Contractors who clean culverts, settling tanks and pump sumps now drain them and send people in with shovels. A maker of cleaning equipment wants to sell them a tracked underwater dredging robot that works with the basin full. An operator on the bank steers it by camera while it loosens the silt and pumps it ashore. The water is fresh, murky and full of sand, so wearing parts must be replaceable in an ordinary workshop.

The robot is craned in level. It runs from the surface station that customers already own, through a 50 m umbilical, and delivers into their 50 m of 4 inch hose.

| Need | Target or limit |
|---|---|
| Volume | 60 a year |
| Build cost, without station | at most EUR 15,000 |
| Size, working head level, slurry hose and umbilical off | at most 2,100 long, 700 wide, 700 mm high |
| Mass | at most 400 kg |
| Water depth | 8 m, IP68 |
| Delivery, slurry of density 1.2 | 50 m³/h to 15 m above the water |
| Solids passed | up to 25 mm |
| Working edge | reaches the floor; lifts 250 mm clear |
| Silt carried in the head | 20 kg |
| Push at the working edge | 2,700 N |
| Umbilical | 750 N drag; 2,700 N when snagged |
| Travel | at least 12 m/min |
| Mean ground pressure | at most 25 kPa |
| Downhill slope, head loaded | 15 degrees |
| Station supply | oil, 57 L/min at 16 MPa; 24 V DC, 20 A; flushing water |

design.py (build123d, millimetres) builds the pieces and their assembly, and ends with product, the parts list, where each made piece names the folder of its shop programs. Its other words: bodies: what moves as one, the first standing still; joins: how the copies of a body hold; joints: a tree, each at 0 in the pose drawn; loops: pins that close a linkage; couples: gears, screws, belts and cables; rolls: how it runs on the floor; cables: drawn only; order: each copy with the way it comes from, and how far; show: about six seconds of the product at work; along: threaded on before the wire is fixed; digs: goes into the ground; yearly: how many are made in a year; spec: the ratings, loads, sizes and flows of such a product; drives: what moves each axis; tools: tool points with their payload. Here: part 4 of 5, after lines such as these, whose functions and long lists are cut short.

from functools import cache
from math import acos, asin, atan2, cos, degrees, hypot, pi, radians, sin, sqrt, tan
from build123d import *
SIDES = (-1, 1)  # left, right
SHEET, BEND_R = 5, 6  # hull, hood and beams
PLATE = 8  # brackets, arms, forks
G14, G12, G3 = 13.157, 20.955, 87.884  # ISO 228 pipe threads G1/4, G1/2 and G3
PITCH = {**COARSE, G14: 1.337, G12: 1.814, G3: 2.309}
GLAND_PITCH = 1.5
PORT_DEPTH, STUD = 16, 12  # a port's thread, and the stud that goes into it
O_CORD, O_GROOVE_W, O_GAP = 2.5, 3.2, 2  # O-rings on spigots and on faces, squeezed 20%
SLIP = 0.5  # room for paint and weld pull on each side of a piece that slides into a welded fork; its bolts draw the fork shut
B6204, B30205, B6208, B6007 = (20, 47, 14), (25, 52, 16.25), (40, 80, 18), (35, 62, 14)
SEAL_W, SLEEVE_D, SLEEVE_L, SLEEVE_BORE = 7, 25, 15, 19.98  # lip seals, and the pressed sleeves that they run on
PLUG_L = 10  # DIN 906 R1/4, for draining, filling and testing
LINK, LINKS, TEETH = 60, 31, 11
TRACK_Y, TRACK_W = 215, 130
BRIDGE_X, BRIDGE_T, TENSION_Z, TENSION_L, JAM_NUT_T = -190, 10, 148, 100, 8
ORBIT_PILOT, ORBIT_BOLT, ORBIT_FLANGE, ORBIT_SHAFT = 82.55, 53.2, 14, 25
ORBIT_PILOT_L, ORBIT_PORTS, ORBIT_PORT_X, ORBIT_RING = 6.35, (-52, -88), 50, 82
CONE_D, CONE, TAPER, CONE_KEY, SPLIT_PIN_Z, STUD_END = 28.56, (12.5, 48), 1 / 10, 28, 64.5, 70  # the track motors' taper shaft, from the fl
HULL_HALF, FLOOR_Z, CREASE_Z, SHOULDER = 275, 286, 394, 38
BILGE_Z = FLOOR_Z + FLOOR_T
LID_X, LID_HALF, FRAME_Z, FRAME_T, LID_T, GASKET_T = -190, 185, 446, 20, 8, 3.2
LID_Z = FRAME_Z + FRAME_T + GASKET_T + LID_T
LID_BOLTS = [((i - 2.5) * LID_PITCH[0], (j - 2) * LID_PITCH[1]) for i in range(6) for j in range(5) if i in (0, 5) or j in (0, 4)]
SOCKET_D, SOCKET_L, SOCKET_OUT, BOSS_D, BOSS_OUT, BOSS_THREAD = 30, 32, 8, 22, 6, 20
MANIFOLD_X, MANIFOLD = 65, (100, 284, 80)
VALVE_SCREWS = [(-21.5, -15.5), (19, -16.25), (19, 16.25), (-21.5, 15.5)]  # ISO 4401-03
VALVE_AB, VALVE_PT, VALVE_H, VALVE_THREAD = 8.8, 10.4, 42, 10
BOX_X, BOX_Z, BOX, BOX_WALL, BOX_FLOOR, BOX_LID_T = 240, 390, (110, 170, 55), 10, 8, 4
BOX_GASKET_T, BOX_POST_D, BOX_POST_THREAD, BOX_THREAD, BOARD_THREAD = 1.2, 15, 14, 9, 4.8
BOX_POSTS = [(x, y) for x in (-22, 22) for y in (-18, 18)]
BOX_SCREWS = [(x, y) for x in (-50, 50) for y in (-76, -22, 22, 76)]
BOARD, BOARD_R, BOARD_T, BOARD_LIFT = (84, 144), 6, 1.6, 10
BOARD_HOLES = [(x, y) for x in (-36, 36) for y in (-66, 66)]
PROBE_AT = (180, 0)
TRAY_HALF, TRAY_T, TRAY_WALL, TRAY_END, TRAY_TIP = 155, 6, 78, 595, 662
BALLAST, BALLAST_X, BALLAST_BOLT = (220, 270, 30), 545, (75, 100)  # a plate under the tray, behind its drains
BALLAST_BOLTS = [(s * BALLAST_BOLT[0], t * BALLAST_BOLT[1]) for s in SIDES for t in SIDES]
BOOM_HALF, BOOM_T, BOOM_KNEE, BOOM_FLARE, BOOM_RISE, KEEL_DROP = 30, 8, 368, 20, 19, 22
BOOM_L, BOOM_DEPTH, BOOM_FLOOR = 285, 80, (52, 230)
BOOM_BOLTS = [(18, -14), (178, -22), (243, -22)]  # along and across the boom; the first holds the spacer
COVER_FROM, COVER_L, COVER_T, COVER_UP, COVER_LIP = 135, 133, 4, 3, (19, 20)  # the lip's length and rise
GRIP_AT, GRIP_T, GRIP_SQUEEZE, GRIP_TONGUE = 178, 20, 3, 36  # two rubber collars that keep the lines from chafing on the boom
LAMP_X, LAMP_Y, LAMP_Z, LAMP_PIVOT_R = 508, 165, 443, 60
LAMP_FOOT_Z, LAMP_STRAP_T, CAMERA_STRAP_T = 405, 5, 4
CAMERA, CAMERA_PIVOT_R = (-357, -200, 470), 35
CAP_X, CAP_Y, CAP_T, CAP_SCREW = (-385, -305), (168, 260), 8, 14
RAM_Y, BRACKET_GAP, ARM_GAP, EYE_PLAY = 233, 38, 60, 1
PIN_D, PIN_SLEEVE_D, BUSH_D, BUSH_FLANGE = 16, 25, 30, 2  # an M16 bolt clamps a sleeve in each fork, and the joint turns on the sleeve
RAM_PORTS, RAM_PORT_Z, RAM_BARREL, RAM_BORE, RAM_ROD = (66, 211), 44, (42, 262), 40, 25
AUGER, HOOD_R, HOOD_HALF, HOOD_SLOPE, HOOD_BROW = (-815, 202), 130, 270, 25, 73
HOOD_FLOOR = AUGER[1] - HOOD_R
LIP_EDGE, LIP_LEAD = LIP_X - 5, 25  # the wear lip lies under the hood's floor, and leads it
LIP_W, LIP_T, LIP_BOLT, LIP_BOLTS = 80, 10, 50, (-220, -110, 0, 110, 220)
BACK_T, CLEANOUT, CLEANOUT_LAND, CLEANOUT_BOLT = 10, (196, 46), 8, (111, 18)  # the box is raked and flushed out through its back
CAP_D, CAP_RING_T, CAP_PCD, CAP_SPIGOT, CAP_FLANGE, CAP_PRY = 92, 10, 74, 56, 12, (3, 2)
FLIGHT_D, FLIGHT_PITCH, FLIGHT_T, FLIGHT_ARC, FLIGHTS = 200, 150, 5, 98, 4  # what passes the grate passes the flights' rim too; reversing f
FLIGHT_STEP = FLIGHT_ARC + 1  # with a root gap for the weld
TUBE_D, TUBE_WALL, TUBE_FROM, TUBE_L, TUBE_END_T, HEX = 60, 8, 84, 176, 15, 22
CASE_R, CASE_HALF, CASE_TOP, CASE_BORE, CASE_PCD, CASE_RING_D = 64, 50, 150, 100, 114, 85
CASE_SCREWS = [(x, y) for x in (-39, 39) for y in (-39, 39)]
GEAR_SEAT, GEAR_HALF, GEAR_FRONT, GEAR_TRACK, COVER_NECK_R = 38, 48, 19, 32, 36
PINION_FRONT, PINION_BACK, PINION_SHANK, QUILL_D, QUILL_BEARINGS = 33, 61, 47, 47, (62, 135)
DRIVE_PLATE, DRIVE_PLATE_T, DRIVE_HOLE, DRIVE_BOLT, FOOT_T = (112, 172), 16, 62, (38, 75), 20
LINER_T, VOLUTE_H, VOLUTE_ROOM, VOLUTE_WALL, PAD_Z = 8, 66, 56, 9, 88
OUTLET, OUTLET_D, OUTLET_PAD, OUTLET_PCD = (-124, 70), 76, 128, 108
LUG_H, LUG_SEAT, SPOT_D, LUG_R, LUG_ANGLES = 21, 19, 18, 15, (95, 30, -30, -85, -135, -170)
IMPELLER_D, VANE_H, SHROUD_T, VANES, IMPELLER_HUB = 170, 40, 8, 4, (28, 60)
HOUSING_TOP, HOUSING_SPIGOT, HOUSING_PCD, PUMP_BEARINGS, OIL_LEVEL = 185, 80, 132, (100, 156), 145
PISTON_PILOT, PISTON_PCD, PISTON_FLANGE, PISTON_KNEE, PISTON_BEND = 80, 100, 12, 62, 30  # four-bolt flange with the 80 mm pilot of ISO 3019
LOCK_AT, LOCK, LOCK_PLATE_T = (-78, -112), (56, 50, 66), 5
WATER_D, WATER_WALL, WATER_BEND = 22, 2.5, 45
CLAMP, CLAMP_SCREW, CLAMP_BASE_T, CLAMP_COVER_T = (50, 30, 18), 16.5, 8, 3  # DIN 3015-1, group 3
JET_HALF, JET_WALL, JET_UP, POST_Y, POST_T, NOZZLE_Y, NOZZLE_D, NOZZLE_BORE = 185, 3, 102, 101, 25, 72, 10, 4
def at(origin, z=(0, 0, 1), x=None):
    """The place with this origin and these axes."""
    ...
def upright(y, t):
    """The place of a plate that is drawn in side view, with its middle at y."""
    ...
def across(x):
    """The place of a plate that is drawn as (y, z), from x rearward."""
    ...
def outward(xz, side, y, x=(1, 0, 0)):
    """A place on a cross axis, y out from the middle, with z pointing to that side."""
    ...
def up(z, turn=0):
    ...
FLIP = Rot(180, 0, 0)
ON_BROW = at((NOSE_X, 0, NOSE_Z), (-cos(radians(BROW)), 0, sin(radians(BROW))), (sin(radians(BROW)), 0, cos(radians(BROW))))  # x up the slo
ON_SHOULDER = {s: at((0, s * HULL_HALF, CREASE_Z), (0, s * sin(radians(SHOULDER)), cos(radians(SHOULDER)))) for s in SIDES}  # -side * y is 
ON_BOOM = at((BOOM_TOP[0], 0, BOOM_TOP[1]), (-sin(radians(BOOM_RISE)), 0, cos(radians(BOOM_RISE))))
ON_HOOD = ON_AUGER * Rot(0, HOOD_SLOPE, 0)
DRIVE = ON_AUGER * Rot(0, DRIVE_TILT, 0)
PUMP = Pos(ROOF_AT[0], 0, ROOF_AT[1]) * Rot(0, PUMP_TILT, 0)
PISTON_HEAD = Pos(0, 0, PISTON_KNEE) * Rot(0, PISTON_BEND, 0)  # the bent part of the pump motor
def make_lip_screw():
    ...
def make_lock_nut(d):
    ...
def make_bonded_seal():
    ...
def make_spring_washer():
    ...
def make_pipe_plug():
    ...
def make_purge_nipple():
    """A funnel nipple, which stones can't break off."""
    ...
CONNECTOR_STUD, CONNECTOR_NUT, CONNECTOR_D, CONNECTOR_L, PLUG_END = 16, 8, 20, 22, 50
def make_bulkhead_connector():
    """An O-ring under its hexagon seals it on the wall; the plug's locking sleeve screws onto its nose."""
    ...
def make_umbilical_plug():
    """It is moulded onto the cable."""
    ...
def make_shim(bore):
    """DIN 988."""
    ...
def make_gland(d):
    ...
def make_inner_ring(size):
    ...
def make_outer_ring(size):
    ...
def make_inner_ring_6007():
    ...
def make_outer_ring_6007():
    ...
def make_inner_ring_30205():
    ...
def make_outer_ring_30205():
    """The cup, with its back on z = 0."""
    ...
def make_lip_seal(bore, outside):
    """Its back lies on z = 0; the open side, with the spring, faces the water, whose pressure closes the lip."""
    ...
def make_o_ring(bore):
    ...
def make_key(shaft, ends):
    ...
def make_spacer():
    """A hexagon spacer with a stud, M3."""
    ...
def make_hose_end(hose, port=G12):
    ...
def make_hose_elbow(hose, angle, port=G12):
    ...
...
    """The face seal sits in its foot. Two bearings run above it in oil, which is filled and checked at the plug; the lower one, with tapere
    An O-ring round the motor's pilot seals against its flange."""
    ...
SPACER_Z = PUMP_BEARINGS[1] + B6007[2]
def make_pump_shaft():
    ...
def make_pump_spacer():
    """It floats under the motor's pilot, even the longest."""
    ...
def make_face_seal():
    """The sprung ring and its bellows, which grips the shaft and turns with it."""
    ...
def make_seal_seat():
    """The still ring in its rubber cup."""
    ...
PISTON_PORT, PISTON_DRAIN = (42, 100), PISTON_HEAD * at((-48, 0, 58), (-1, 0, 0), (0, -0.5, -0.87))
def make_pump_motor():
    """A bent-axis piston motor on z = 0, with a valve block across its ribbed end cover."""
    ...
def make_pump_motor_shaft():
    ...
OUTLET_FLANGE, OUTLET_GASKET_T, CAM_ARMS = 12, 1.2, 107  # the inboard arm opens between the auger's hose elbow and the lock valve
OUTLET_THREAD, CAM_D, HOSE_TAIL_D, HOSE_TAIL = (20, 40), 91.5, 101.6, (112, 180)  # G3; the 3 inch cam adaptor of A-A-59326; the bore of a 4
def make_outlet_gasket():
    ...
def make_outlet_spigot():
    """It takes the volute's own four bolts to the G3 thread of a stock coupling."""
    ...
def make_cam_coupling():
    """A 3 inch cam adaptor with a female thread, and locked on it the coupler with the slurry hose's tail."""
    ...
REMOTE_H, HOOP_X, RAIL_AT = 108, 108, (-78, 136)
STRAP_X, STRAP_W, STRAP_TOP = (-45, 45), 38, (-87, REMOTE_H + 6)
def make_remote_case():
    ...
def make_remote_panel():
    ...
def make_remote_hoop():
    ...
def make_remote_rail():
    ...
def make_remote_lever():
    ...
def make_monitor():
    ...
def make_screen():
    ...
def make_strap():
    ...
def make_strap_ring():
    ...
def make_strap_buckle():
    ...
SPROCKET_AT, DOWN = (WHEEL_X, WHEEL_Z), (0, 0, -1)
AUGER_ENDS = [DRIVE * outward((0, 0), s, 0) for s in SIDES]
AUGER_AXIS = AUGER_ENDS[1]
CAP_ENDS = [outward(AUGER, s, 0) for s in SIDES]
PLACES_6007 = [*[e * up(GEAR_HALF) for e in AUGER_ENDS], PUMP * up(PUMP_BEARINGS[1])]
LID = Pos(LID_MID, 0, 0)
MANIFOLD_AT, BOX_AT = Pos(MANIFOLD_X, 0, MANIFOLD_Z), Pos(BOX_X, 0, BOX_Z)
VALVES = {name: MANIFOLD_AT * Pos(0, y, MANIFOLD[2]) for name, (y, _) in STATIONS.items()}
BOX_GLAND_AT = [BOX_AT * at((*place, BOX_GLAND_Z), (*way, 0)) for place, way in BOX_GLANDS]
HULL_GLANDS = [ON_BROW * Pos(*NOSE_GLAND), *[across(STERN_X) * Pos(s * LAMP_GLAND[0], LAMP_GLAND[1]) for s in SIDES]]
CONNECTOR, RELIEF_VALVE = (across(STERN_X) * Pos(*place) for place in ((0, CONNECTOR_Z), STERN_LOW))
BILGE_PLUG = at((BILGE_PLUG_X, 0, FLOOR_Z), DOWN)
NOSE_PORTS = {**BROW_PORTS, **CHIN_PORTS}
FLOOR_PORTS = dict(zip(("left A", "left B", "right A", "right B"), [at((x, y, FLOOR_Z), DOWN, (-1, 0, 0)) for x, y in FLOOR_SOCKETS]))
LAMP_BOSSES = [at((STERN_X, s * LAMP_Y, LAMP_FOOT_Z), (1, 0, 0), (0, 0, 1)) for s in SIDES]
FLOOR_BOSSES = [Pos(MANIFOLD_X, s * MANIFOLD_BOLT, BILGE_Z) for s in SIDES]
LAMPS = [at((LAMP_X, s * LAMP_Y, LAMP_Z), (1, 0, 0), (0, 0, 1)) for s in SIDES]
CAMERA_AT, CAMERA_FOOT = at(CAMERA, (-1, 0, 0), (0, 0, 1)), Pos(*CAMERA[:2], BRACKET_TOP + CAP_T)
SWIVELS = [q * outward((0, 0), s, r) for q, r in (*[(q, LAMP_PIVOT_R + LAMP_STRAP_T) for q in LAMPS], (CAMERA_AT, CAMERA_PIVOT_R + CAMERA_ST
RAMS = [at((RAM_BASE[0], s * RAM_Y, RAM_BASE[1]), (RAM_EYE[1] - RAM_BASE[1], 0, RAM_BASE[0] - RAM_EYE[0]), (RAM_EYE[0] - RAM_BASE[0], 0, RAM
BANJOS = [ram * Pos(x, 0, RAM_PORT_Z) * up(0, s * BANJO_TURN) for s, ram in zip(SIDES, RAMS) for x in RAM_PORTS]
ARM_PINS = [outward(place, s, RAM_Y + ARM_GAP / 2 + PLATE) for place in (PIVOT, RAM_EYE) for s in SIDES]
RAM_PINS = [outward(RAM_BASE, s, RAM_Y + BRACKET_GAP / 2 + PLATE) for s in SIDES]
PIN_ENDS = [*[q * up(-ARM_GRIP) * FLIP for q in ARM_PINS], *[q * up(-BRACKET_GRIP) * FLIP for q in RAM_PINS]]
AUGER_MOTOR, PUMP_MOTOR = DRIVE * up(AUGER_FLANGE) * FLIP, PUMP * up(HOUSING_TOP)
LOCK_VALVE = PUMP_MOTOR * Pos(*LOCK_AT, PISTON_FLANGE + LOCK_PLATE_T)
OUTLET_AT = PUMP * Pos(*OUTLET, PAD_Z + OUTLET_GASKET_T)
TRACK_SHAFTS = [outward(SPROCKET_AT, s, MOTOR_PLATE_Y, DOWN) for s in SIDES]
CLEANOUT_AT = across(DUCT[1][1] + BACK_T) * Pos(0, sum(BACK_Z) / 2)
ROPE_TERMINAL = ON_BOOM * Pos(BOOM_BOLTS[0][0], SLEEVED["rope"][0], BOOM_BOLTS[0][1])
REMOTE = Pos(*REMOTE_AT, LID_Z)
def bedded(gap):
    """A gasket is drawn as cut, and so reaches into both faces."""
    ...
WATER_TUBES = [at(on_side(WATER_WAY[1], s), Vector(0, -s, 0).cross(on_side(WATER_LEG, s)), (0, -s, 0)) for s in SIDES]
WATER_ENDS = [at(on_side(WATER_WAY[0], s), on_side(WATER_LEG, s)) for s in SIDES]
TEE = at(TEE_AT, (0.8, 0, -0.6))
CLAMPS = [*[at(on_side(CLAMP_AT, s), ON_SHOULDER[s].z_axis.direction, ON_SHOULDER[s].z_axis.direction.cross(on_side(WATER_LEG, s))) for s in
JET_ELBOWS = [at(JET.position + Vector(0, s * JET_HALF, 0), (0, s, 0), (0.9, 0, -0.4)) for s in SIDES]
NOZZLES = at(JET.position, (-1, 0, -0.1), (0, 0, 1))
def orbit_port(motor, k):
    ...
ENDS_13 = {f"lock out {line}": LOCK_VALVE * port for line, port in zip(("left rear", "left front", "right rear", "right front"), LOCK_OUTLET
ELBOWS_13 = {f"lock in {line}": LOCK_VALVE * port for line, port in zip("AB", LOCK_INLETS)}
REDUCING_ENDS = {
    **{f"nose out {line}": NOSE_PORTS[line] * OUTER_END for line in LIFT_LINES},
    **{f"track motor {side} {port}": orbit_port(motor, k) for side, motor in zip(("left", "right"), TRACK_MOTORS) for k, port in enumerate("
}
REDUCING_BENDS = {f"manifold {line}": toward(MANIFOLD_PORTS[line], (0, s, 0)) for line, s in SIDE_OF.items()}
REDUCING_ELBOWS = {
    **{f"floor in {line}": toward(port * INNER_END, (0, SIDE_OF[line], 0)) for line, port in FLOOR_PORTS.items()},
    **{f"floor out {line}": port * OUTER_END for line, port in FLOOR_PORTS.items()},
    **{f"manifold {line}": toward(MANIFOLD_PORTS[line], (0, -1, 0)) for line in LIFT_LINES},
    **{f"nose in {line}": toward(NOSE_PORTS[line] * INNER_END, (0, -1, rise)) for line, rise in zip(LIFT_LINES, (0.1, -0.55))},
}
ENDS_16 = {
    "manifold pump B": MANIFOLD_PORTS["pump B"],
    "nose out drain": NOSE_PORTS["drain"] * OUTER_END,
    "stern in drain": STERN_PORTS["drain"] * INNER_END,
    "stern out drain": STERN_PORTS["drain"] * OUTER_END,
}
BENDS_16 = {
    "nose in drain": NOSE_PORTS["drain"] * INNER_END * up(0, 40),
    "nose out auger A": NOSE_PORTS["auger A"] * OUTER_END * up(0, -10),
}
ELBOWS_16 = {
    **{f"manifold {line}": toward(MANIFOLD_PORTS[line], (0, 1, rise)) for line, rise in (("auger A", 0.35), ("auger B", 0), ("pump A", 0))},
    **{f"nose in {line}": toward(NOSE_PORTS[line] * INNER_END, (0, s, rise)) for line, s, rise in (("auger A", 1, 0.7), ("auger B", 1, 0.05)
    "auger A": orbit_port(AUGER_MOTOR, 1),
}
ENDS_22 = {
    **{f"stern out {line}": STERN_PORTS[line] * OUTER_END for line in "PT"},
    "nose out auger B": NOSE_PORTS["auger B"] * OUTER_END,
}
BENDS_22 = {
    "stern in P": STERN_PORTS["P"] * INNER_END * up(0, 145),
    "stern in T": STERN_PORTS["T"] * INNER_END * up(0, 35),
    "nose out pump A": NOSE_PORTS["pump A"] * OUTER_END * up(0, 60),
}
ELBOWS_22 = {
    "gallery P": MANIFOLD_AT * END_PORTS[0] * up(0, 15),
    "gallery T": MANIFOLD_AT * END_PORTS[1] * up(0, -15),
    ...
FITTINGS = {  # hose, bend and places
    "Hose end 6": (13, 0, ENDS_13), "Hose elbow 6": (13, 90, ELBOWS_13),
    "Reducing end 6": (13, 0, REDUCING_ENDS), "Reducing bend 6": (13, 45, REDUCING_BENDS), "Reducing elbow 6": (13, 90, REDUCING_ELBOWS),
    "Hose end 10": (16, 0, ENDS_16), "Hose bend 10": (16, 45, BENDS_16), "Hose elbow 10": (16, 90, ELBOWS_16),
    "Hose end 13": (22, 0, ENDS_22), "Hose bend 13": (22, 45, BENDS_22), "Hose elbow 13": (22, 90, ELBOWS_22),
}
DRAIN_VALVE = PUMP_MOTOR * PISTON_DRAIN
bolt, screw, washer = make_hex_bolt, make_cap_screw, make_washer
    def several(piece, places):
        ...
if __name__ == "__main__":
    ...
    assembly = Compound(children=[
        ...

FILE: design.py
        *several(make_pipe_plug(), [BILGE_PLUG, PUMP * HOUSING_PLUG]),  # Pipe plug
        LID * up(FRAME_Z + FRAME_T) * bedded(GASKET_T) * make_lid_gasket(),  # Lid gasket-1
        LID * up(LID_Z - LID_T) * make_lid(),  # Lid-1
        *several(washer(8), [LID * Pos(x, y, LID_Z) for x, y in LID_BOLTS]),  # Lid washer
        *several(bolt(8, 25), [LID * Pos(x, y, LID_Z + 1.6) for x, y in LID_BOLTS]),  # Lid bolt
        # tail, lamps, camera
        Location() * make_tail_tray(),  # Tail tray-1
        Pos(BALLAST_X, 0, FLOOR_Z - BALLAST[2]) * make_ballast_plate(),  # Ballast plate-1
        *several(bolt(10, 25), [Pos(BALLAST_X + x, y, FLOOR_Z + TRAY_T) for x, y in BALLAST_BOLTS]),  # Ballast bolt
        Location() * make_left_boom_side(),  # Left boom side-1
        Location() * make_right_boom_side(),  # Right boom side-1
        ON_BOOM * up(-BOOM_DEPTH) * make_boom_floor(),  # Boom floor-1
        ON_BOOM * outward(BOOM_BOLTS[0], 1, -BOOM_HALF) * make_boom_spacer(),  # Boom spacer-1
        ROPE_TERMINAL * make_rope_terminal(),  # Rope terminal-1
        *several(make_umbilical_grip(), [ON_BOOM * across(GRIP_AT + k * GRIP_T) for k in (0, 1)]),  # Umbilical grip
        ON_BOOM * up(COVER_UP - COVER_T) * make_boom_cover(),  # Boom cover-1
        *several(bolt(8, 20), [ON_BOOM * outward(BOOM_BOLTS[0], s, BOOM_HALF + BOOM_T) for s in SIDES]),  # Spacer bolt
        *several(bolt(8, 12), [ON_BOOM * outward(b, s, BOOM_HALF + BOOM_T + COVER_T + 0.2) for s in SIDES for b in BOOM_BOLTS[1:]]),  # Cover bolt
        *several(make_lamp_bracket(), [b * up(BOSS_OUT) for b in LAMP_BOSSES]),  # Lamp bracket
        *several(bolt(10, 20), [b * up(BOSS_OUT + LAMP_STRAP_T) for b in LAMP_BOSSES]),  # Lamp bracket bolt
        *several(make_lamp(), LAMPS),  # Lamp
        *several(make_lamp_glass(), [q * up(LAMP_FRONT - 8) for q in LAMPS]),  # Lamp glass
        CAMERA_FOOT * make_camera_bracket(),  # Camera bracket-1
        *several(screw(6, 10), [CAMERA_FOOT * Pos(0, s * CAP_SCREW, CAMERA_STRAP_T) for s in SIDES]),  # Camera foot screw
        CAMERA_AT * make_camera(),  # Camera-1
        CAMERA_AT * up(CAMERA_FRONT - 6) * make_camera_window(),  # Camera window-1
        *several(bolt(6, 12), SWIVELS),  # Swivel bolt
        # under the lid
        MANIFOLD_AT * make_manifold(),  # Manifold-1
        *several(screw(10, 90), [b * up(BOSS_OUT + MANIFOLD[2]) for b in FLOOR_BOSSES]),  # Manifold screw
        *several(make_plug(), [MANIFOLD_AT * port for port in END_PORTS[2:]]),  # Gallery plug
        VALVES["lift"] * make_valve(),  # Lift valve-1
        *several(make_valve(), [VALVES["left"], VALVES["right"]]),  # Track valve
        VALVES["auger"] * make_valve(),  # Auger valve-1
        VALVES["pump"] * make_valve(),  # Pump valve-1
        *several(screw(5, 50), [v * Pos(x, y, VALVE_H) for v in VALVES.values() for x, y in VALVE_SCREWS]),  # Valve screw
        BOX_AT * make_junction_box(),  # Junction box-1
        *several(make_bonded_seal(), [BOX_AT * Pos(x, y, BOX_FLOOR) for x, y in BOX_POSTS]),  # Bonded seal
        *several(screw(6, 20), [BOX_AT * Pos(x, y, BOX_FLOOR + 1) for x, y in BOX_POSTS]),  # Box screw
        *several(make_spacer(), [BOX_AT * Pos(x, y, BOX_FLOOR) for x, y in BOARD_HOLES]),  # Board spacer
        BOX_AT * up(BOX_FLOOR + BOARD_LIFT) * make_driver_board(),  # Driver board-1
        *several(screw(3, 6), [BOX_AT * Pos(x, y, BOX_FLOOR + BOARD_LIFT + BOARD_T) for x, y in BOARD_HOLES]),  # Board screw
        BOX_AT * up(BOX[2]) * bedded(BOX_GASKET_T) * make_box_gasket(),  # Box gasket-1
        BOX_AT * up(BOX[2] + BOX_GASKET_T) * make_box_lid(),  # Box lid-1
        *several(screw(4, 12), [BOX_AT * Pos(x, y, BOX[2] + BOX_GASKET_T + BOX_LID_T) for x, y in BOX_SCREWS]),  # Box lid screw
        *several(make_gland(12), [*BOX_GLAND_AT[:-1], *HULL_GLANDS]),  # Gland M12
        BOX_GLAND_AT[-1] * make_gland(16),  # Gland M16-1
        CONNECTOR * make_bulkhead_connector(),  # Bulkhead connector-1
        CONNECTOR * make_umbilical_plug(),  # Umbilical plug-1
        Pos(*PROBE_AT, BILGE_Z) * make_leak_probe(),  # Leak probe-1
        # head
        Location() * make_hood(),  # Hood-1
        *several(make_head_side(), [upright(s * (HOOD_HALF + SHEET / 2), SHEET) for s in SIDES]),  # Head side
        *several(make_cap_ring(), [e * up(HOOD_HALF + SHEET) for e in CAP_ENDS]),  # Cap ring
        *several(make_lift_arm(), [upright(s * RAM_Y + t * (ARM_GAP + PLATE) / 2, PLATE) for s in SIDES for t in SIDES]),  # Lift arm
        up(HOOD_FLOOR) * make_duct_floor(),  # Duct floor-1
        Location() * make_left_duct_wall(),  # Left duct wall-1
        Location() * make_right_duct_wall(),  # Right duct wall-1
        CLEANOUT_AT * up(-BACK_T) * make_duct_back(),  # Duct back-1
        CLEANOUT_AT * bedded(GASKET_T) * make_cleanout_gasket(),  # Cleanout gasket-1
        CLEANOUT_AT * up(GASKET_T) * make_cleanout_cover(),  # Cleanout cover-1
        *several(bolt(8, 25), [CLEANOUT_AT * Pos(x, y, GASKET_T + PLATE) for x, y in CLEANOUT_BOLTS]),  # Cleanout bolt
        PUMP * make_duct_roof(),  # Duct roof-1
        PUMP * make_suction_spout(),  # Suction spout-1
        *several(make_drive_foot(), [DRIVE * upright(s * DRIVE_BOLT[1], FOOT_T) for s in SIDES]),  # Drive foot
        *several(make_jet_post(), [JET * up(-JET_UP) * upright(s * POST_Y, POST_T) for s in SIDES]),  # Jet post
        Pos(LIP_EDGE, 0, HOOD_FLOOR - LIP_T) * make_scraper_lip(),  # Scraper lip-1
        *several(make_lip_screw(), [Pos(LIP_EDGE + LIP_BOLT, y, HOOD_FLOOR + SHEET) for y in LIP_BOLTS]),  # Lip screw
        *several(make_arm_sleeve(), [q * up(SLIP / 2 - PLATE - ARM_GAP) for q in ARM_PINS]),  # Arm sleeve
        *several(make_ram_sleeve(), [q * up(SLIP / 2 - PLATE - BRACKET_GAP) for q in RAM_PINS]),  # Ram sleeve
        *several(bolt(PIN_D, 100), ARM_PINS[:2]),  # Pivot bolt
        *several(bolt(PIN_D, 100), ARM_PINS[2:]),  # Arm bolt
        *several(bolt(PIN_D, 80), RAM_PINS),  # Ram bolt
        *several(washer(16), PIN_ENDS),  # Pin washer
        *several(make_lock_nut(PIN_D), [q * up(3) for q in PIN_ENDS]),  # Pin nut
        *several(make_ram_barrel(), RAMS),  # Ram barrel
        *several(make_ram_rod(), RAMS),  # Ram rod
        *several(make_banjo(), BANJOS),  # Banjo
        # auger
        DRIVE * make_gear_case(),  # Gear case-1
        DRIVE * CASE_PLUG * make_purge_nipple(),  # Purge nipple-1
        AUGER_AXIS * make_gear_sleeve(),  # Gear sleeve-1
        *several(make_key(GEAR_SEAT, WHEEL_KEY), [AUGER_AXIS * up(0, turn) for turn in WHEEL_KEYS]),  # Wheel key
        AUGER_AXIS * make_bevel_wheel(),  # Bevel wheel-1
        AUGER_AXIS * up(WHEEL_BACK) * make_shim(B6007[0]),  # Wheel shim-1
        *several(make_gear_cover(), AUGER_ENDS),  # Gear cover
        *several(make_inner_ring_6007(), PLACES_6007),  # Inner ring 6007
        *several(make_outer_ring_6007(), PLACES_6007),  # Outer ring 6007
        *several(make_lip_seal(GEAR_TRACK, GEAR_SEAL_D), [e * up(GEAR_SEAL_Y + k * SEAL_W) for e in AUGER_ENDS for k in (0, 1)]),  # Gear seal
        *several(make_gear_shield(), [e * up(TUBE_FROM) for e in AUGER_ENDS]),  # Gear shield
        *several(make_o_ring(groove_d(CASE_BORE)), [e * up(COVER_RING_Y) for e in AUGER_ENDS]),  # Cover O-ring
        DRIVE * up(CASE_TOP - O_GAP / 2) * make_o_ring(CASE_RING_D),  # Case O-ring-1
        DRIVE * up(AUGER_FLANGE - O_GAP / 2) * make_o_ring(ORBIT_RING),  # Auger motor O-ring-1
        *several(screw(6, 20), [e * Pos(x, y, CASE_HALF + COVER_FLANGE) for e in AUGER_ENDS for x, y in CASE_BOLTS]),  # Gear cover screw
        DRIVE * make_quill(),  # Quill-1
        DRIVE * make_key(ORBIT_SHAFT, PINION_KEY),  # Pinion key-1
        DRIVE * make_bevel_pinion(),  # Bevel pinion-1
        DRIVE * up(PINION_BACK) * make_shim(ORBIT_SHAFT),  # Pinion shim-1
        *several(make_inner_ring(B6208), [DRIVE * up(z) for z in QUILL_BEARINGS]),  # Inner ring 6208
        *several(make_outer_ring(B6208), [DRIVE * up(z) for z in QUILL_BEARINGS]),  # Outer ring 6208
        DRIVE * up(QUILL_COLLAR[0]) * make_quill_spacer(),  # Quill spacer-1
        DRIVE * up(CASE_TOP) * make_drive_plate(),  # Drive plate-1
        *several(screw(8, 20), [DRIVE * Pos(x, y, AUGER_FLANGE - SCREW_SINK) for x, y in CASE_SCREWS]),  # Gear case screw
        *several(bolt(10, 30), [DRIVE * Pos(s * DRIVE_BOLT[0], t * DRIVE_BOLT[1], AUGER_FLANGE) for s in SIDES for t in SIDES]),  # Drive bolt
        AUGER_MOTOR * make_orbital_motor(),  # Auger motor-1
        AUGER_MOTOR * make_auger_motor_shaft(),  # Auger motor shaft-1
        *several(make_spring_washer(), [DRIVE * Pos(0, s * ORBIT_BOLT, AUGER_FLANGE + ORBIT_FLANGE) for s in SIDES]),  # Spring washer
        *several(screw(12, 30), [DRIVE * Pos(0, s * ORBIT_BOLT, AUGER_FLANGE + ORBIT_FLANGE + 2.5) for s in SIDES]),  # Auger motor screw
        *several(make_auger_tube(), [e * up(TUBE_FROM) for e in AUGER_ENDS]),  # Auger tube
        *several(make_auger_end(), [e * up(TUBE_FROM + z) for e in AUGER_ENDS for z in (0, TUBE_L - TUBE_END_T)]),  # Auger end
        *several(make_right_hand_flight(), [AUGER_ENDS[0] * up(TUBE_FROM + 7 + k * FLIGHT_PITCH * FLIGHT_STEP / 360, k * FLIGHT_STEP) for k in range(FLIGHTS)]),  # Right-hand flight
        *several(make_left_hand_flight(), [AUGER_ENDS[1] * up(TUBE_FROM + 7 + k * FLIGHT_PITCH * FLIGHT_STEP / 360, -k * FLIGHT_STEP) for k in range(FLIGHTS)]),  # Left-hand flight
        AUGER_AXIS * make_auger_shaft(),  # Auger shaft-1
        *several(make_bearing_cap(), [e * up(CAP_FACE) for e in CAP_ENDS]),  # Bearing cap
        *several(screw(8, 16), [e * Pos(x, y, CAP_FACE + CAP_FLANGE - CAP_SINK) for e in CAP_ENDS for x, y in CAP_SCREWS]),  # Cap screw
        # pump
        PUMP * make_suction_liner(),  # Suction liner-1
        PUMP * up(LINER_T) * make_volute(),  # Volute-1
        *several(bolt(8, 35), [PUMP * Pos(x, y, LINER_T + LUG_SEAT) for x, y in LUGS]),  # Volute bolt
        PUMP * make_impeller(),  # Impeller-1
        PUMP * make_key(20, IMPELLER_KEY),  # Impeller key-1
        PUMP * up(IMPELLER_HUB[0] - 3) * make_impeller_washer(),  # Impeller washer-1
        PUMP * up(IMPELLER_HUB[0] - 3) * FLIP * bolt(8, 20),  # Impeller bolt-1
        PUMP * make_pump_housing(),  # Pump housing-1

        PUMP * up(HOUSING_RING_Z) * make_o_ring(groove_d(HOUSING_SPIGOT)),  # O-ring-1
        *several(screw(8, 25), [PUMP * Pos(x, y, PAD_Z + HOUSING_FLANGE) for x, y in HOUSING_BOLTS]),  # Housing screw
        PUMP * make_pump_shaft(),  # Pump shaft-1
        PUMP * up(IMPELLER_BACK) * make_face_seal(),  # Face seal-1
        PUMP * up(SEAT_Z) * make_seal_seat(),  # Seal seat-1
        PUMP * up(PUMP_BEARINGS[0]) * make_inner_ring_30205(),  # Inner ring 30205-1
        PUMP * up(PUMP_BEARINGS[0]) * make_outer_ring_30205(),  # Outer ring 30205-1
        PUMP * up(SPACER_Z) * make_pump_spacer(),  # Pump spacer-1
        PUMP_MOTOR * up(-O_GAP / 2) * make_o_ring(PISTON_PILOT),  # Pump motor O-ring-1
        PUMP_MOTOR * make_pump_motor(),  # Pump motor-1
        PUMP_MOTOR * make_pump_motor_shaft(),  # Pump motor shaft-1
        *several(bolt(8, 25), [PUMP_MOTOR * Pos(x, y, PISTON_FLANGE + LOCK_PLATE_T * (y < 0)) for x, y in PISTON_BOLTS]),  # Pump motor bolt
        PUMP_MOTOR * up(PISTON_FLANGE) * make_lock_plate(),  # Lock plate-1
        LOCK_VALVE * make_lock_valve(),  # Lock valve-1
        *several(screw(6, 16), [LOCK_VALVE * Pos(x, y, -LOCK_PLATE_T) * FLIP for x, y in LOCK_SCREWS]),  # Lock valve screw
        PUMP * Pos(*OUTLET, PAD_Z) * bedded(OUTLET_GASKET_T) * make_outlet_gasket(),  # Outlet gasket-1
        OUTLET_AT * make_outlet_spigot(),  # Outlet spigot-1
        OUTLET_AT * make_cam_coupling(),  # Cam coupling-1
        *several(bolt(8, 25), [PUMP * Pos(x, y, PAD_Z + OUTLET_GASKET_T + OUTLET_FLANGE) for x, y in OUTLET_BOLTS]),  # Outlet bolt
        DRAIN_VALVE * make_drain_valve(),  # Drain valve-1
        # hose fittings and flushing water
        *several(make_hose_end(13, G14), ENDS_13.values()),  # Hose end 6
        *several(make_hose_elbow(13, 90, G14), ELBOWS_13.values()),  # Hose elbow 6
        *several(make_hose_end(13), REDUCING_ENDS.values()),  # Reducing end 6
        *several(make_hose_elbow(13, 45), REDUCING_BENDS.values()),  # Reducing bend 6
        *several(make_hose_elbow(13, 90), REDUCING_ELBOWS.values()),  # Reducing elbow 6
        *several(make_hose_end(16), ENDS_16.values()),  # Hose end 10
        *several(make_hose_elbow(16, 45), BENDS_16.values()),  # Hose bend 10
        *several(make_hose_elbow(16, 90), ELBOWS_16.values()),  # Hose elbow 10
        *several(make_hose_end(22), ENDS_22.values()),  # Hose end 13
        *several(make_hose_elbow(22, 45), BENDS_22.values()),  # Hose bend 13
        *several(make_hose_elbow(22, 90), ELBOWS_22.values()),  # Hose elbow 13
        *several(make_water_tube(), WATER_TUBES),  # Water tube
        TEE * make_tee(),  # Tee-1
        *several(make_tube_hose_end(), WATER_ENDS),  # Tube hose end
        NOZZLES * make_jet_bar(),  # Jet bar-1
        *several(make_jet_nozzle(), [NOZZLES * Pos(0, s * NOZZLE_Y, WATER_D / 2) for s in SIDES]),  # Jet nozzle
        *several(make_tube_hose_elbow(), JET_ELBOWS),  # Tube hose elbow
        *several(make_clamp_base(), [c * up(-CLAMP[2] - CLAMP_BASE_T) for c in CLAMPS[:2]]),  # Clamp base
        *several(make_clamp_half(), [c * end * up(-CLAMP[2]) for c in CLAMPS for end in (up(0), FLIP)]),  # Clamp half
        *several(make_clamp_cover(), [c * up(CLAMP[2]) for c in CLAMPS]),  # Clamp cover
        *several(bolt(6, 45), [c * Pos(s * CLAMP_SCREW, 0, CLAMP[2] + CLAMP_COVER_T) for c in CLAMPS for s in SIDES]),  # Clamp bolt
        # remote control
        REMOTE * make_remote_case(),  # Remote case-1
        REMOTE * make_remote_panel(),  # Remote panel-1
        *several(make_remote_hoop(), [REMOTE * Pos(s * HOOP_X, 0) for s in SIDES]),  # Remote hoop
        REMOTE * make_remote_rail(),  # Remote rail-1
        *several(make_remote_lever(), [REMOTE * Pos(s * x, -16, REMOTE_H + 8) for s in SIDES for x in (43, 72)]),  # Remote lever
        REMOTE * make_monitor(),  # Monitor-1
        REMOTE * make_screen(),  # Screen-1
        REMOTE * make_strap(),  # Strap-1
        *several(make_strap_ring(), [REMOTE * Pos(x, STRAP_TOP[0] + 7, STRAP_TOP[1] - 3) for x in STRAP_X]),  # Strap ring
        REMOTE * Location((-59, -147, 2), -42) * make_strap_buckle(),  # Strap buckle-1
    ])

# ---------------------------------------------------------------- the product

GREEN, STEEL, ZINC, BLACK = "#6cc70e paint", "mild steel S235", "zinc steel", "black plastic"
STAINLESS, SHAFT_STEEL, WEAR_STEEL = "stainless steel 304", "alloy steel 42CrMo4", "wear steel 450 HB"


def n(piece, *numbers):
    """The names of those copies of a piece."""
    return [f"{piece}-{k}" for k in numbers or (1,)]


def each(piece, count, first=1):
    return n(piece, *range(first, first + count))


def made(names, material=STEEL, finish=GREEN, **more):
    return {name: {"folder": name.lower().replace(" ", "_").replace("-", "_"), "material": material, "finish": finish, **more} for name in names.split(", ")}


def bought(name, finish=None, material=None, grams=None, *threads):
    return {"bought": name, **{k: v for k, v in (("finish", finish), ("material", material), ("grams", grams), ("threads", list(threads))) if v}}


def thread(d, place, length, male=False, pitch=None):
    """A thread that runs from a place down its z."""
    return {"male": male, "d": d, "pitch": pitch or PITCH[d], "from": list(place.position), "to": list((place * up(-length)).position)}


def fitting(name, d, grams, finish=ZINC, length=STUD):
    return bought(name, finish, "steel", grams, thread(d, up(0), length, True))


ORBIT_THREADS = [thread(G12, orbit_port(up(0), k), PORT_DEPTH) for k in (0, 1)]
TRACK_MOTOR, AUGER_MOTOR_NAME = (
    "orbital hydraulic motor 250 cm3 with 1:10 taper shaft, dirt seal, high-pressure shaft seal and cross-port reliefs set to 11 MPa",
    "orbital hydraulic motor 160 cm3 with high-pressure shaft seal and cross-port reliefs set to 5.2 MPa")
PISTON_MOTOR, RAM = "bent-axis hydraulic piston motor 16 cm3, 25 MPa, with overrun valve and 2 MPa shaft seal", "double-acting hydraulic cylinder 40/25 x 75, 16 MPa"
LAMP, CAMERA_NAME = "underwater LED lamp 24 V 12 W, IP68", "underwater camera with LED ring 24 V 5 W, IP68"
REMOTE_NAME, FACE_SEAL = "radio remote control with stop button, 7 inch monitor and strap", "mechanical bellows face seal 25 mm, silicon carbide rings"
EYE_BOLT = "swivel eye bolt M10, working load 400 kg in any direction"


def valve(spool):
    return bought(f"pressure-compensated proportional directional valve ISO 4401-03, {spool}, 25 MPa, 13.4 ohm coils of 1 A, with O-rings", "#3a5f9a paint", "steel", 2000)


PIECES = {
    **made("Left beam, Right beam, Cross tube, Cheek, Beam nose, Beam end, Motor plate, Fork plate, Fork nose, Fork bridge, Roller"),
    **made("Hull floor, Left hull side, Right hull side, Hull nose, Hull stern, Lid frame, Hull rail, Wall socket, Wall boss, Box post, Lift bracket, Nose gusset, Bracket cap, Pivot boss, Lid, Clamp base"),
    **made("Tail tray, Ballast plate, Left boom side, Right boom side, Boom floor, Boom spacer, Boom cover"),
    **made("Hood, Head side, Cap ring, Lift arm, Duct floor, Left duct wall, Right duct wall, Duct back, Cleanout cover, Duct roof, Suction spout, Drive foot, Jet post, Bearing cap, Lock plate"),
    **made("Gear case, Gear cover, Drive plate, Auger tube, Auger end, Pump housing, Outlet spigot, Jet bar, Jet nozzle"),
    **made("Sprocket, Scraper lip, Suction liner", WEAR_STEEL),
    **made("Sprocket hub", "steel C45"),
    **made("Beam wall, Water tube, Right-hand flight, Left-hand flight", "structural steel S355"),
    **made("Idler, Volute", "cast iron"),
    **made("Impeller", SHAFT_STEEL),
    **made("Idler axle, Roller axle, Auger shaft, Manifold", "steel C45", ZINC),
    **made("Arm sleeve, Ram sleeve, Gear sleeve", SHAFT_STEEL, "chrome"),
    **made("Quill", SHAFT_STEEL, "blackened steel"),
    **made("Pump shaft", "stainless steel 420", STAINLESS),
    **made("Quill spacer, Pump spacer", STEEL, "blackened steel"),
    **made("Seal sleeve", STAINLESS, "chrome"),
    **made("Wheel shield, Gear shield"),
    **made("Camera bracket", STAINLESS, STAINLESS),
    **made("Lamp bracket", STEEL, "black paint"),
    **made("Pivot bush", "phosphor bronze", "phosphor bronze"),
    **made("Junction box", "aluminium 6061-T6", "aluminium"),
    **made("Box lid", "aluminium 5052-H32", "aluminium"),
    **made("Lid gasket, Box gasket, Outlet gasket, Cleanout gasket, Umbilical grip", "rubber NBR", "black rubber"),
    **made("Driver board", "FR4", "green plastic"),
    "Track": bought(f"rubber track {TRACK_W} x {LINK} x {LINKS} with steel cords and links", "black rubber", "rubber", 9500),
    "Track motor": bought(TRACK_MOTOR, GREEN, "cast iron", 7500, *ORBIT_THREADS),
    "Track motor shaft": bought(TRACK_MOTOR, GREEN, "steel", 490, thread(20, up(STUD_END), STUD_END - CONE[1], True, 1.5)),
    "Hub washer": bought("washer ISO 7089 M20", GREEN, "steel", 17),
    "Castle nut": bought("castle nut DIN 937 M20 x 1.5", GREEN, "steel", 55, thread(20, up(16), 16, False, 1.5)),
    "Split pin": {**bought("split pin ISO 1234 4 x 36", GREEN, "steel", 4), "set": True},
    "Grease nipple": bought("grease nipple DIN 71412 A M6", ZINC, "steel", 3, thread(6, up(0), 5.5, True)),
    "Bonded seal": bought("bonded sealing washer M6", ZINC, "steel", 0.5),
    "Spring washer": bought("spring washer DIN 7980 M12", ZINC, "steel", 3),
    "Auger motor": bought(AUGER_MOTOR_NAME, GREEN, "cast iron", 6900, *ORBIT_THREADS),
    "Auger motor shaft": bought(AUGER_MOTOR_NAME, "steel", "steel", 370),
    "Pump motor": bought(PISTON_MOTOR, GREEN, "cast iron", 8500, thread(G12, PISTON_DRAIN, PORT_DEPTH), *[thread(G12, PISTON_HEAD * outward((0, PISTON_PORT[1]), s, PISTON_PORT[0]), PORT_DEPTH) for s in SIDES]),
    "Pump motor shaft": bought(PISTON_MOTOR, "steel", "steel", 230),
    "Ram barrel": bought(RAM, GREEN, "steel", 2300, *[thread(G14, Pos(x, 0, RAM_PORT_Z), 13) for x in RAM_PORTS]),
    "Ram rod": bought(RAM, GREEN, "steel", 1300),
    "Lift valve": valve("2 L/min, A and B open to T in the centre"),
    "Track valve": valve("8 L/min, closed centre"),
    "Auger valve": valve("25 L/min, closed centre"),
    "Pump valve": valve("55 L/min, closed centre"),
    "Lock valve": bought("double counterbalance valve set to 21 MPa, pilot ratio 4.5, black zinc-nickel", "blackened steel", "steel", 1200,
                         *[thread(G14, port, 14) for port in (*LOCK_OUTLETS, *LOCK_INLETS)], *[thread(6, Pos(x, y) * FLIP, 14) for x, y in LOCK_SCREWS]),
    "Relief valve": bought("enclosure relief valve G1/2 with O-ring and 13 mm seat, opening outward at 30 kPa, A4", STAINLESS, "stainless steel", 90, thread(G12, up(0), STUD, True)),
    "Pipe plug": bought("taper pipe plug DIN 906 R1/4, A2", STAINLESS, "stainless steel", 8, thread(G14, up(0), PLUG_L, True)),
    "Purge nipple": bought("funnel grease nipple DIN 3405 A R1/4, A2", STAINLESS, "stainless steel", 12, thread(G14, up(0), PLUG_L, True)),
    "Rope terminal": bought("swaged eye terminal for 8 mm wire rope and a 16 mm pin, A4, black oxide, 36 kN", "blackened steel", "stainless steel", 160),
    "Bulkhead connector": bought("underwater bulkhead connector M16 x 1.5 with leads, 2 contacts 15 A, a pair and a coax, IP68", STAINLESS, "stainless steel", 75,
                                 thread(16, up(0), CONNECTOR_STUD, True, GLAND_PITCH), thread(CONNECTOR_D, up(CONNECTOR_L), CONNECTOR_L - CONNECTOR_NUT, True, GLAND_PITCH)),
    "Umbilical plug": bought("keyed underwater cable plug with locking sleeve, 2 contacts 15 A, a pair and a coax, IP68", BLACK, "POM", 40, thread(CONNECTOR_D, up(CONNECTOR_L), CONNECTOR_L - CONNECTOR_NUT - 3, False, GLAND_PITCH)),
    "Drain valve": fitting("in-line check valve G1/2 on an elbow with hose end, black zinc-nickel", G12, 750, "blackened steel"),
    "Hose end 6": fitting("hose end DN6 with G1/4 adaptor", G14, 70),
    "Hose elbow 6": fitting("90 degree swivel hose end DN6 with G1/4 adaptor", G14, 90),
    "Reducing end 6": fitting("hose end DN6 with G1/2 adaptor", G12, 100),
    "Reducing bend 6": fitting("45 degree swivel hose end DN6 with G1/2 adaptor", G12, 115),
    "Reducing elbow 6": fitting("90 degree swivel hose end DN6 with G1/2 adaptor", G12, 120),
    "Hose end 10": fitting("hose end DN10 with G1/2 adaptor", G12, 130),
    "Hose bend 10": fitting("45 degree swivel hose end DN10 with G1/2 adaptor", G12, 150),
    "Hose elbow 10": fitting("90 degree swivel hose end DN10 with G1/2 adaptor", G12, 160),
    "Hose end 13": fitting("hose end DN13 with G1/2 adaptor", G12, 170),
    "Hose bend 13": fitting("45 degree swivel hose end DN13 with G1/2 adaptor", G12, 200),
    "Hose elbow 13": fitting("90 degree swivel hose end DN13 with G1/2 adaptor", G12, 210),
    "Banjo": fitting("banjo hose end DN6 with G1/4 hollow bolt, and in it a hose-burst valve that shuts at 4 L/min", G14, 150, "brass", 10),
    "Gallery plug": fitting("screw plug DIN 908 G1/2", G12, 40),
    "Tee": bought("cutting ring tee 22 L with hose end", GREEN, "steel", 320),
    "Tube hose end": bought("cutting ring coupling 22 L with hose end", STAINLESS, "stainless steel", 240),
    "Tube hose elbow": bought("cutting ring coupling 22 L with 60 degree hose end", STAINLESS, "stainless steel", 270),
    "Clamp half": bought("tube clamp half DIN 3015, 22 mm", GREEN, "PP", 14),
    "Clamp cover": bought("tube clamp cover plate DIN 3015", GREEN, "steel", 32),
    "Cam coupling": bought("3 inch cam coupling A-A-59326: type A adaptor G3, and reducing coupler with 4 inch hose tail", "aluminium", "aluminium", 1600,
                           thread(G3, up(OUTLET_THREAD[1]), OUTLET_THREAD[1] - OUTLET_THREAD[0])),
    "Eye bolt": bought(EYE_BOLT, ZINC, "steel", 110, thread(10, up(0), 17, True)),
    "Stern eye bolt": bought(f"{EYE_BOLT}, yellow zinc", "#cfa85a paint", "steel", 110, thread(10, up(0), 17, True)),
    "Lamp": bought(LAMP, STAINLESS, "stainless steel", 1500, *[thread(6, outward((0, 0), s, LAMP_PIVOT_R), 12) for s in SIDES]),
    "Lamp glass": bought(LAMP, "clear", "glass", 120),
    "Camera": bought(CAMERA_NAME, STAINLESS, "stainless steel", 800, *[thread(6, outward((0, 0), s, CAMERA_PIVOT_R), 12) for s in SIDES]),
    "Camera window": bought(CAMERA_NAME, "#20242a plastic", "glass", 25),
    "Leak probe": bought("water leak probe 5 V with adhesive pad", BLACK, "ABS", 15),
    "Board spacer": bought("hexagon spacer M3 x 10, male and female", "brass", "brass", 2, thread(3, up(0), 4, True), thread(3, up(BOARD_LIFT), 7)),
    "Bevel wheel": bought("straight bevel gear module 4, 24 teeth, 20CrMnTi case-hardened, bored with two keyways", "steel", "steel", 750),
    "Bevel pinion": bought("straight bevel pinion shaft module 4, 16 teeth, 20CrMnTi case-hardened", "steel", "steel", 630),
    "Wheel shim": bought("shim ring DIN 988 35 x 45, chosen from 0.8 to 1.2", "steel", "steel", 5),
    "Pinion shim": bought("shim ring DIN 988 25 x 35, chosen from 0.8 to 1.2", "steel", "steel", 4),
    "Impeller washer": bought("washer ISO 7094 M8, A2", STAINLESS, "stainless steel", 14),
    "Wheel key": bought("parallel key DIN 6885 A 10 x 8 x 25", "steel", "steel", 14),
    "Pinion key": bought("parallel key DIN 6885 A 8 x 7 x 40", "steel", "steel", 17),
    "Impeller key": bought("parallel key DIN 6885 A 6 x 6 x 20", "steel", "steel", 5),
    "Wheel seal": bought("pressure shaft seal 25 x 47 x 7 NBR, 0.5 MPa, with second lip and stainless spring", "black rubber", "rubber NBR", 14),
    "Gear seal": bought("pressure shaft seal 32 x 52 x 7 NBR, 0.5 MPa, with second lip and stainless spring", "black rubber", "rubber NBR", 14),
    "Face seal": bought(FACE_SEAL, "black rubber", "rubber NBR", 35),
    "Seal seat": bought(FACE_SEAL, "black rubber", "rubber NBR", 25),
    **{piece: bought(f"ORING {bore}x{O_CORD}", None, "rubber NBR") for piece, bore in {
        "O-ring": groove_d(HOUSING_SPIGOT), "Cover O-ring": groove_d(CASE_BORE), "Auger motor O-ring": ORBIT_RING, "Pump motor O-ring": PISTON_PILOT, "Case O-ring": CASE_RING_D}.items()},
    **{f"{which} ring 6204": bought("BEARING 6204") for which in ("Inner", "Outer")},
    **{f"{which} ring 30205": bought("tapered roller bearing 30205", "steel", "steel", grams) for which, grams in (("Inner", 100), ("Outer", 50))},
    **{f"{which} ring {size}": bought(f"ball bearing {size}", "steel", "steel", grams * share) for which, share in (("Inner", 0.3), ("Outer", 0.7)) for size, grams in ((6007, 150), (6208, 370))},
    "Gland M12": bought("GLAND M12"),
    "Gland M16": bought("GLAND M16"),
    **{piece: bought(name, GREEN) for piece, name in {
        "Tension screw": f"ROD M16x{TENSION_L}", "Pivot bolt": "ISO4017 M16x100", "Jam nut": "ISO4035 M16", "Axle washer": "ISO7089 M10", "Idler bolt": "ISO4017 M10x25", "Roller bolt": "ISO4017 M10x30", "Track motor bolt": "ISO4017 M12x45", "Track motor nut": "ISO7040 M12",
        "Rail bolt": "ISO4017 M10x25", "Ballast bolt": "ISO4017 M10x25", "Spacer bolt": "ISO4017 M8x20", "Ram bolt": "ISO4017 M16x80", "Cover bolt": "ISO4017 M8x12", "Drive bolt": "ISO4017 M10x30", "Volute bolt": "ISO4017 M8x35", "Clamp bolt": "ISO4017 M6x45"}.items()},
    **{piece: bought(name, "blackened steel") for piece, name in {"Lid bolt": "ISO4017 M8x25", "Cap screw": "ISO4762 M8x16"}.items()},
    **{piece: bought(name, ZINC) for piece, name in {
        "Lid washer": "ISO7089 M8", "Lamp bracket bolt": "ISO4017 M10x20", "Manifold screw": "ISO4762 M10x90", "Valve screw": "ISO4762 M5x50", "Box screw": "ISO4762 M6x20", "Board screw": "ISO4762 M3x6",
        "Box lid screw": "ISO4762 M4x12", "Arm bolt": "ISO4017 M16x100", "Pin washer": "ISO7089 M16", "Pin nut": "ISO7040 M16", "Gear case screw": "ISO4762 M8x20", "Auger motor screw": "ISO4762 M12x30", "Housing screw": "ISO4762 M8x25",
        "Pump motor bolt": "ISO4017 M8x25", "Outlet bolt": "ISO4017 M8x25"}.items()},
    **{piece: bought(name, STAINLESS) for piece, name in {
        "Camera foot screw": "ISO4762 M6x10", "Lock valve screw": "ISO4762 M6x16", "Swivel bolt": "ISO4017 M6x12", "Lip screw": "ISO7380 M8x14", "Gear cover screw": "ISO4762 M6x20", "Impeller bolt": "ISO4017 M8x20",
        "Cleanout bolt": "ISO4017 M8x25"}.items()},
    **{piece: bought(REMOTE_NAME, finish, material, grams) for piece, (finish, material, grams) in {
        "Remote case": ("#f0522a plastic", "ABS", 1300), "Remote panel": ("#e8e8ea plastic", "ABS", 150), "Remote hoop": ("#3c4150 plastic", "ABS", 60), "Remote rail": ("aluminium", "aluminium", 60),
        "Remote lever": (BLACK, "ABS", 50), "Monitor": ("#24262c plastic", "ABS", 350), "Screen": ("#101318 plastic", "glass", 50), "Strap": ("#23252b fabric", "fabric", 100),
        "Strap ring": (STAINLESS, "stainless steel", 6), "Strap buckle": (STAINLESS, "stainless steel", 9)}.items()},
}


def put(copies, way=(0, 0, 1), travel=60, **more):
    """A step of the assembly; way may be a place."""
    way = way.z_axis.direction if isinstance(way, Location) else Vector(way)
    return {"put": [copies] if isinstance(copies, str) else copies, "from": [round(v, 5) for v in way], "travel": travel, **more}


def first(copy):
    return {"put": [copy]}


def group(name, *steps):
    return {"group": name, "steps": list(steps)}


def one_by_one(piece, places, travel=40, start=1):
    return [put(f"{piece}-{k}", place, travel) for k, place in enumerate(places, start)]


def put_by(copy, *moves):
    """A step with several moves, told from the piece's place outward."""
    return {"put": [copy], "path": [[round(v, 3) for v in Vector(move)] for move in moves]}


def fit(lines, *then):
    """The steps that screw in the hose fittings of these lines; further moves lead out of the hull."""
    return [put_by(f"{piece}-{k}", place.z_axis.direction * (STUD + 2), *then) for line in lines.split(", ")
            for piece, (*_, places) in FITTINGS.items() for k, (name, place) in enumerate(places.items(), 1) if name.startswith(line)]


def under_eaves(piece, circle, frame, centre=(0, 0)):
    """Bolts that come in from above and from the side, and then down."""
    lift = frame.z_axis.direction
    return [put_by(f"{piece}-{k}", lift * 25.5, ((frame * Pos(x - centre[0], y - centre[1])).position - frame.position).normalized() * 16, lift * 6) for k, (x, y) in enumerate(circle, 1)]


def bearing(size, k):
    return [f"Inner ring {size}-{k}", f"Outer ring {size}-{k}"]


def seals(k, piece="Wheel seal"):
    """The inner and the outer seal before a bearing."""
    return n(piece, 2 * k - 1, 2 * k)


def y_of(side):
    return (0, side, 0)


WHEELS = [*each("Idler", 2), *each("Roller", 4)]
AXLES = [*each("Idler axle", 2), *each("Roller axle", 4)]
WHEEL_NAMES = ["left idler", "right idler", "left front roller", "left rear roller", "right front roller", "right rear roller"]
NAMED_SIDES = [(1, -1, "left"), (2, 1, "right")]
FRONT, REAR, UP = (-1, 0, 0), (1, 0, 0), (0, 0, 1)
HANDS = ("Right-hand flight", "Left-hand flight")

ORDER = [
    first("Cross tube-1"),
    put("Cheek-1", y_of(-1), 50), put("Cheek-2", y_of(1), 50), put("Cross tube-2", y_of(1), 360),
    *[step for k, s, side in NAMED_SIDES for step in (
        group(f"{side} beam", first(f"{side.title()} beam-1"), put(f"Beam nose-{k}", y_of(-s), 80), put(f"Beam wall-{k}", y_of(-s), 20), put(f"Beam end-{k}", REAR, 20), put(f"Motor plate-{k}", REAR, 20)),
        put(f"@{side} beam", y_of(s)))],
    *[group(name, first(WHEELS[i]), put(AXLES[i], y_of(1), 90), *[step for k, s in ((2 * i + 1, -1), (2 * i + 2, 1)) for step in (
        put(bearing(6204, k), y_of(s), 40), put(f"Seal sleeve-{k}", y_of(s), 20), *[put(seal, y_of(s), 20) for seal in seals(k)], put(f"Wheel shield-{k}", y_of(s), 20))]) for i, name in enumerate(WHEEL_NAMES)],
    *[step for k, s, side in NAMED_SIDES for step in (
        put(f"@{side} front roller", DOWN, 110), put(f"@{side} rear roller", DOWN, 110),
        group(f"{side} fork", first(f"Fork bridge-{k}"), put(f"Tension screw-{k}", REAR, 20), *[put(copy, REAR, 70) for copy in n("Jam nut", 2 * k - 1, 2 * k)],
              *[put(f"{piece}-{2 * k - (t < 0)}", y_of(t), 20) for piece in ("Fork plate", "Fork nose") for t in SIDES]),
        put(f"@{side} fork", FRONT, 260),
        put(f"@{side} idler", FRONT, 130))],
    *[put(n("Axle washer", *range(k, 13, 2)), y_of(s), 10) for k, s, _ in NAMED_SIDES],
    *[put([*n("Idler bolt", k, k + 2), *n("Roller bolt", *range(k, 9, 2))], y_of(s), 32) for k, s, _ in NAMED_SIDES],
    *[step for k, s, side in NAMED_SIDES for step in (
        {"put": [f"Track motor-{k}", f"Track motor shaft-{k}"], "path": [[0, -7 * s, 0], [150, 0, 0]]}, put(n("Track motor bolt", 2 * k - 1, 2 * k), y_of(s), 50), put(n("Track motor nut", 2 * k - 1, 2 * k), y_of(-s), 21),
        group(f"{side} sprocket", first(f"Sprocket hub-{k}"), put(f"Sprocket-{k}", y_of(-s), 30)), put(f"@{side} sprocket", y_of(s), 70), put(f"Hub washer-{k}", y_of(s), 25), put(f"Castle nut-{k}", y_of(s), 25),
        put(f"Split pin-{k}", TRACK_SHAFTS[k - 1].y_axis.direction, 40))],
    *fit("track motor"),
    group("hull",
          group("floor", first("Hull floor-1"), *one_by_one("Wall socket", FLOOR_PORTS.values(), 30, 8), put(n("Wall boss", 5, 6), UP, 30), put(each("Box post", 4)), put(each("Hull rail", 2), DOWN)),
          group("nose", first("Hull nose-1"), *one_by_one("Wall socket", NOSE_PORTS.values(), 30), put(n("Wall boss", 1, 2), ON_BROW, 30)),
          group("stern", first("Hull stern-1"), put(each("Wall socket", 3, 12), REAR, 30), put(n("Wall boss", 3, 4), REAR, 30)),
          first("@floor"), put("@nose", FRONT), put(each("Nose gusset", 2), REAR), put("@stern", REAR), put("Lid frame-1"), put("Left hull side-1", y_of(-1)), put("Right hull side-1", y_of(1)),
          *[step for k, s, side in NAMED_SIDES for step in (
              group(f"{side} bracket", first(f"Pivot boss-{k}"), put(f"Lift bracket-{2 * k - 1}", y_of(-1), 20), put(f"Lift bracket-{2 * k}", y_of(1), 20), put(f"Bracket cap-{k}")),
              put(f"@{side} bracket", FRONT), put(f"Clamp base-{k}", ON_SHOULDER[s], 20))],
          group("tail", first("Boom floor-1"), put("Left boom side-1", y_of(-1)), put("Right boom side-1", y_of(1)), put("Tail tray-1", DOWN, 100)),
          put("@tail", REAR)),
    put("@hull"),
    *[put(each("Rail bolt", 3, 3 * k - 2), y_of(s), 30) for k, s, _ in NAMED_SIDES],
    *[{"put": [track], "in_place": "wound"} for track in each("Track", 2)],  # an endless track is levered on with its fork slid back, and then tensioned
    *[put(n("Pivot bush", k, k + 2), y_of(s), 26) for k, s, _ in NAMED_SIDES],
    *[put(f"Arm sleeve-{k}", y_of(s), 65) for k, s, _ in NAMED_SIDES], put(each("Grease nipple", 2), FRONT, 10),
    put("Leak probe-1", UP, 200), put("Pipe plug-1", DOWN, 12), put("Relief valve-1", REAR, 14), *fit("floor out, stern out"),
    put("Ballast plate-1", DOWN), put(each("Ballast bolt", 4), UP, 30),  # after the floor's elbows, whose way in it closes
    *fit("stern in drain", (-50, 0, 0), (0, 0, 200)),
    *[step for _, s, side in NAMED_SIDES for step in fit(f"floor in {side} B", (-40, 0, 0), (0, -25 * s, 0), (0, 0, 200))], *fit("floor in left A, floor in right A", (0, 0, 200)),
    *fit("nose in lift A, nose in lift B, nose in drain", (130, 0, 0), (0, 60, 0), (0, 0, 200)), *fit("nose in auger B", (130, 0, 0), (0, 0, 200)),
    *fit("nose in pump B, nose in pump A, nose in auger A", (130, 0, 0), (0, -50, 0), (0, 0, 200)),
    *fit("stern in P", (-20, 30, 0), (0, 0, 100)), *fit("stern in T", (-20, -30, 0), (0, 0, 100)),
    *one_by_one("Gland M12", HULL_GLANDS, 12, 10), put("Bulkhead connector-1", REAR, 18),
    put("Manifold-1", UP, 200), put(each("Manifold screw", 2), UP, 100), *fit("gallery P", (90, 0, 0), (0, 110, 30), (0, 0, 150)), *fit("gallery T", (0, 6, 0), (140, 0, 0), (0, -110, 30), (0, 0, 150)),
    *[put_by(f"Gallery plug-{k}", (0, 14 * s, 0), (0, 0, 70), (0, -90 * s, 0), (0, 0, 100)) for k, s, _ in NAMED_SIDES],
    *fit("manifold lift B, manifold lift A", (0, 40, 0), (0, 0, 200)), *fit("manifold pump A", (0, -40, 0), (0, 0, 200)),
    *fit("manifold pump B, manifold auger B, manifold auger A, manifold left B, manifold left A, manifold right B, manifold right A", (0, 0, 200)),
    put(["Lift valve-1", *each("Track valve", 2), "Auger valve-1", "Pump valve-1"], UP, 100), put(each("Valve screw", 20), UP, 60),
    group("box", first("Junction box-1"), *one_by_one("Gland M12", BOX_GLAND_AT[:-1], 12), put("Gland M16-1", REAR, 12)),
    put("@box", UP, 100), put(each("Bonded seal", 4)), put(each("Box screw", 4)), put(each("Board spacer", 4)), put("Driver board-1"), put(each("Board screw", 4)), put("Box gasket-1"), put("Box lid-1"), put(each("Box lid screw", 8)),
    group("head",
          first("Hood-1"), put("Duct floor-1", REAR), put("Left duct wall-1", y_of(-1)), put("Right duct wall-1", y_of(1)), put("Duct back-1", REAR),
          group("roof", first("Duct roof-1"), put("Suction spout-1", PUMP * FLIP, 20)), put("@roof", PUMP, 90),
          put(each("Drive foot", 2), DRIVE), put(each("Jet post", 2), ON_HOOD), put(each("Lift arm", 4), DRIVE),
          *[put(f"{piece}-{k}", y_of(s), 20) for piece in ("Head side", "Cap ring") for k, s, _ in NAMED_SIDES],
          put("Scraper lip-1", DOWN, 20), put(each("Lip screw", 5), UP, 20), put("Cleanout gasket-1", REAR, 10), put_by("Cleanout cover-1", (8, 0, 0), (0, 0, -70)), put(each("Cleanout bolt", 4), REAR, 26),
          put("Drive plate-1", DRIVE), put(each("Drive bolt", 4), DRIVE, 30),
          group("auger drive",
                first("Gear case-1"),
                group("pinion", first("Quill-1"), put(bearing(6208, 2), DRIVE, 30), put("Quill spacer-1", DRIVE * FLIP, 90), put(bearing(6208, 1), DRIVE * FLIP, 30),
                      group("pinion shaft", first("Bevel pinion-1"), put("Pinion shim-1", DRIVE), put("Pinion key-1", DRIVE * at((0, 0, 0), REAR), 10)), put("@pinion shaft", DRIVE * FLIP)),
                put("@pinion", DRIVE, 140), put("Case O-ring-1", DRIVE, 20),
                group("wheel", first("Gear sleeve-1"), *one_by_one("Wheel key", [AUGER_AXIS * up(0, turn) * at((0, 0, 0), REAR) for turn in WHEEL_KEYS], 10),
                      put("Bevel wheel-1", y_of(1), 70), put("Wheel shim-1", y_of(1), 40), put(bearing(6007, 2), y_of(1), 40)),
                put("@wheel", y_of(1), 150), put(bearing(6007, 1), y_of(-1), 40),
                *[step for k, s, side in NAMED_SIDES for step in (
                    group(f"{side} cover", first(f"Gear cover-{k}"), *[put(seal, y_of(s), 20) for seal in seals(k, "Gear seal")], put(f"Cover O-ring-{k}", y_of(-s), 10)), put(f"@{side} cover", y_of(s), 45),
                    put(each("Gear cover screw", 4, 4 * k - 3), y_of(s), 22), put(f"Gear shield-{k}", y_of(s), 15))],
                put("Purge nipple-1", DRIVE * CASE_PLUG, 12)),
          put_by("@auger drive", DRIVE.z_axis.direction * -45, (-260, 0, 20)), put(each("Gear case screw", 4), DRIVE, 30),

          put("Auger motor O-ring-1", DRIVE, 20), put(["Auger motor-1", "Auger motor shaft-1"], DRIVE), put(each("Spring washer", 2), DRIVE, 10), put(each("Auger motor screw", 2), DRIVE, 31),
          *[step for k, s, side in NAMED_SIDES for step in (
              group(f"{side} auger", first(f"Auger tube-{k}"), put(f"Auger end-{2 * k - 1}", y_of(-s), 20), put(f"Auger end-{2 * k}", y_of(s), 20), *[put(copy, y_of(s), 200) for copy in each(HANDS[k - 1], FLIGHTS)]),
              put(f"@{side} auger", (-0.97, 0, 0.24), 260))],
          put("Auger shaft-1", y_of(-1), 600),
          *[put(f"Seal sleeve-{12 + k}", y_of(s), 35) for k, s, _ in NAMED_SIDES],  # each is pressed against the shaft's bare other end
          *[step for k, s, side in NAMED_SIDES for step in (
              group(f"{side} cap", first(f"Bearing cap-{k}"), put(bearing(6204, 12 + k), y_of(-s), 35), *[put(seal, y_of(-s), 20) for seal in seals(12 + k)]),
              put(f"@{side} cap", y_of(s), 35), put(each("Cap screw", 4, 4 * k - 3), y_of(s), 20))],
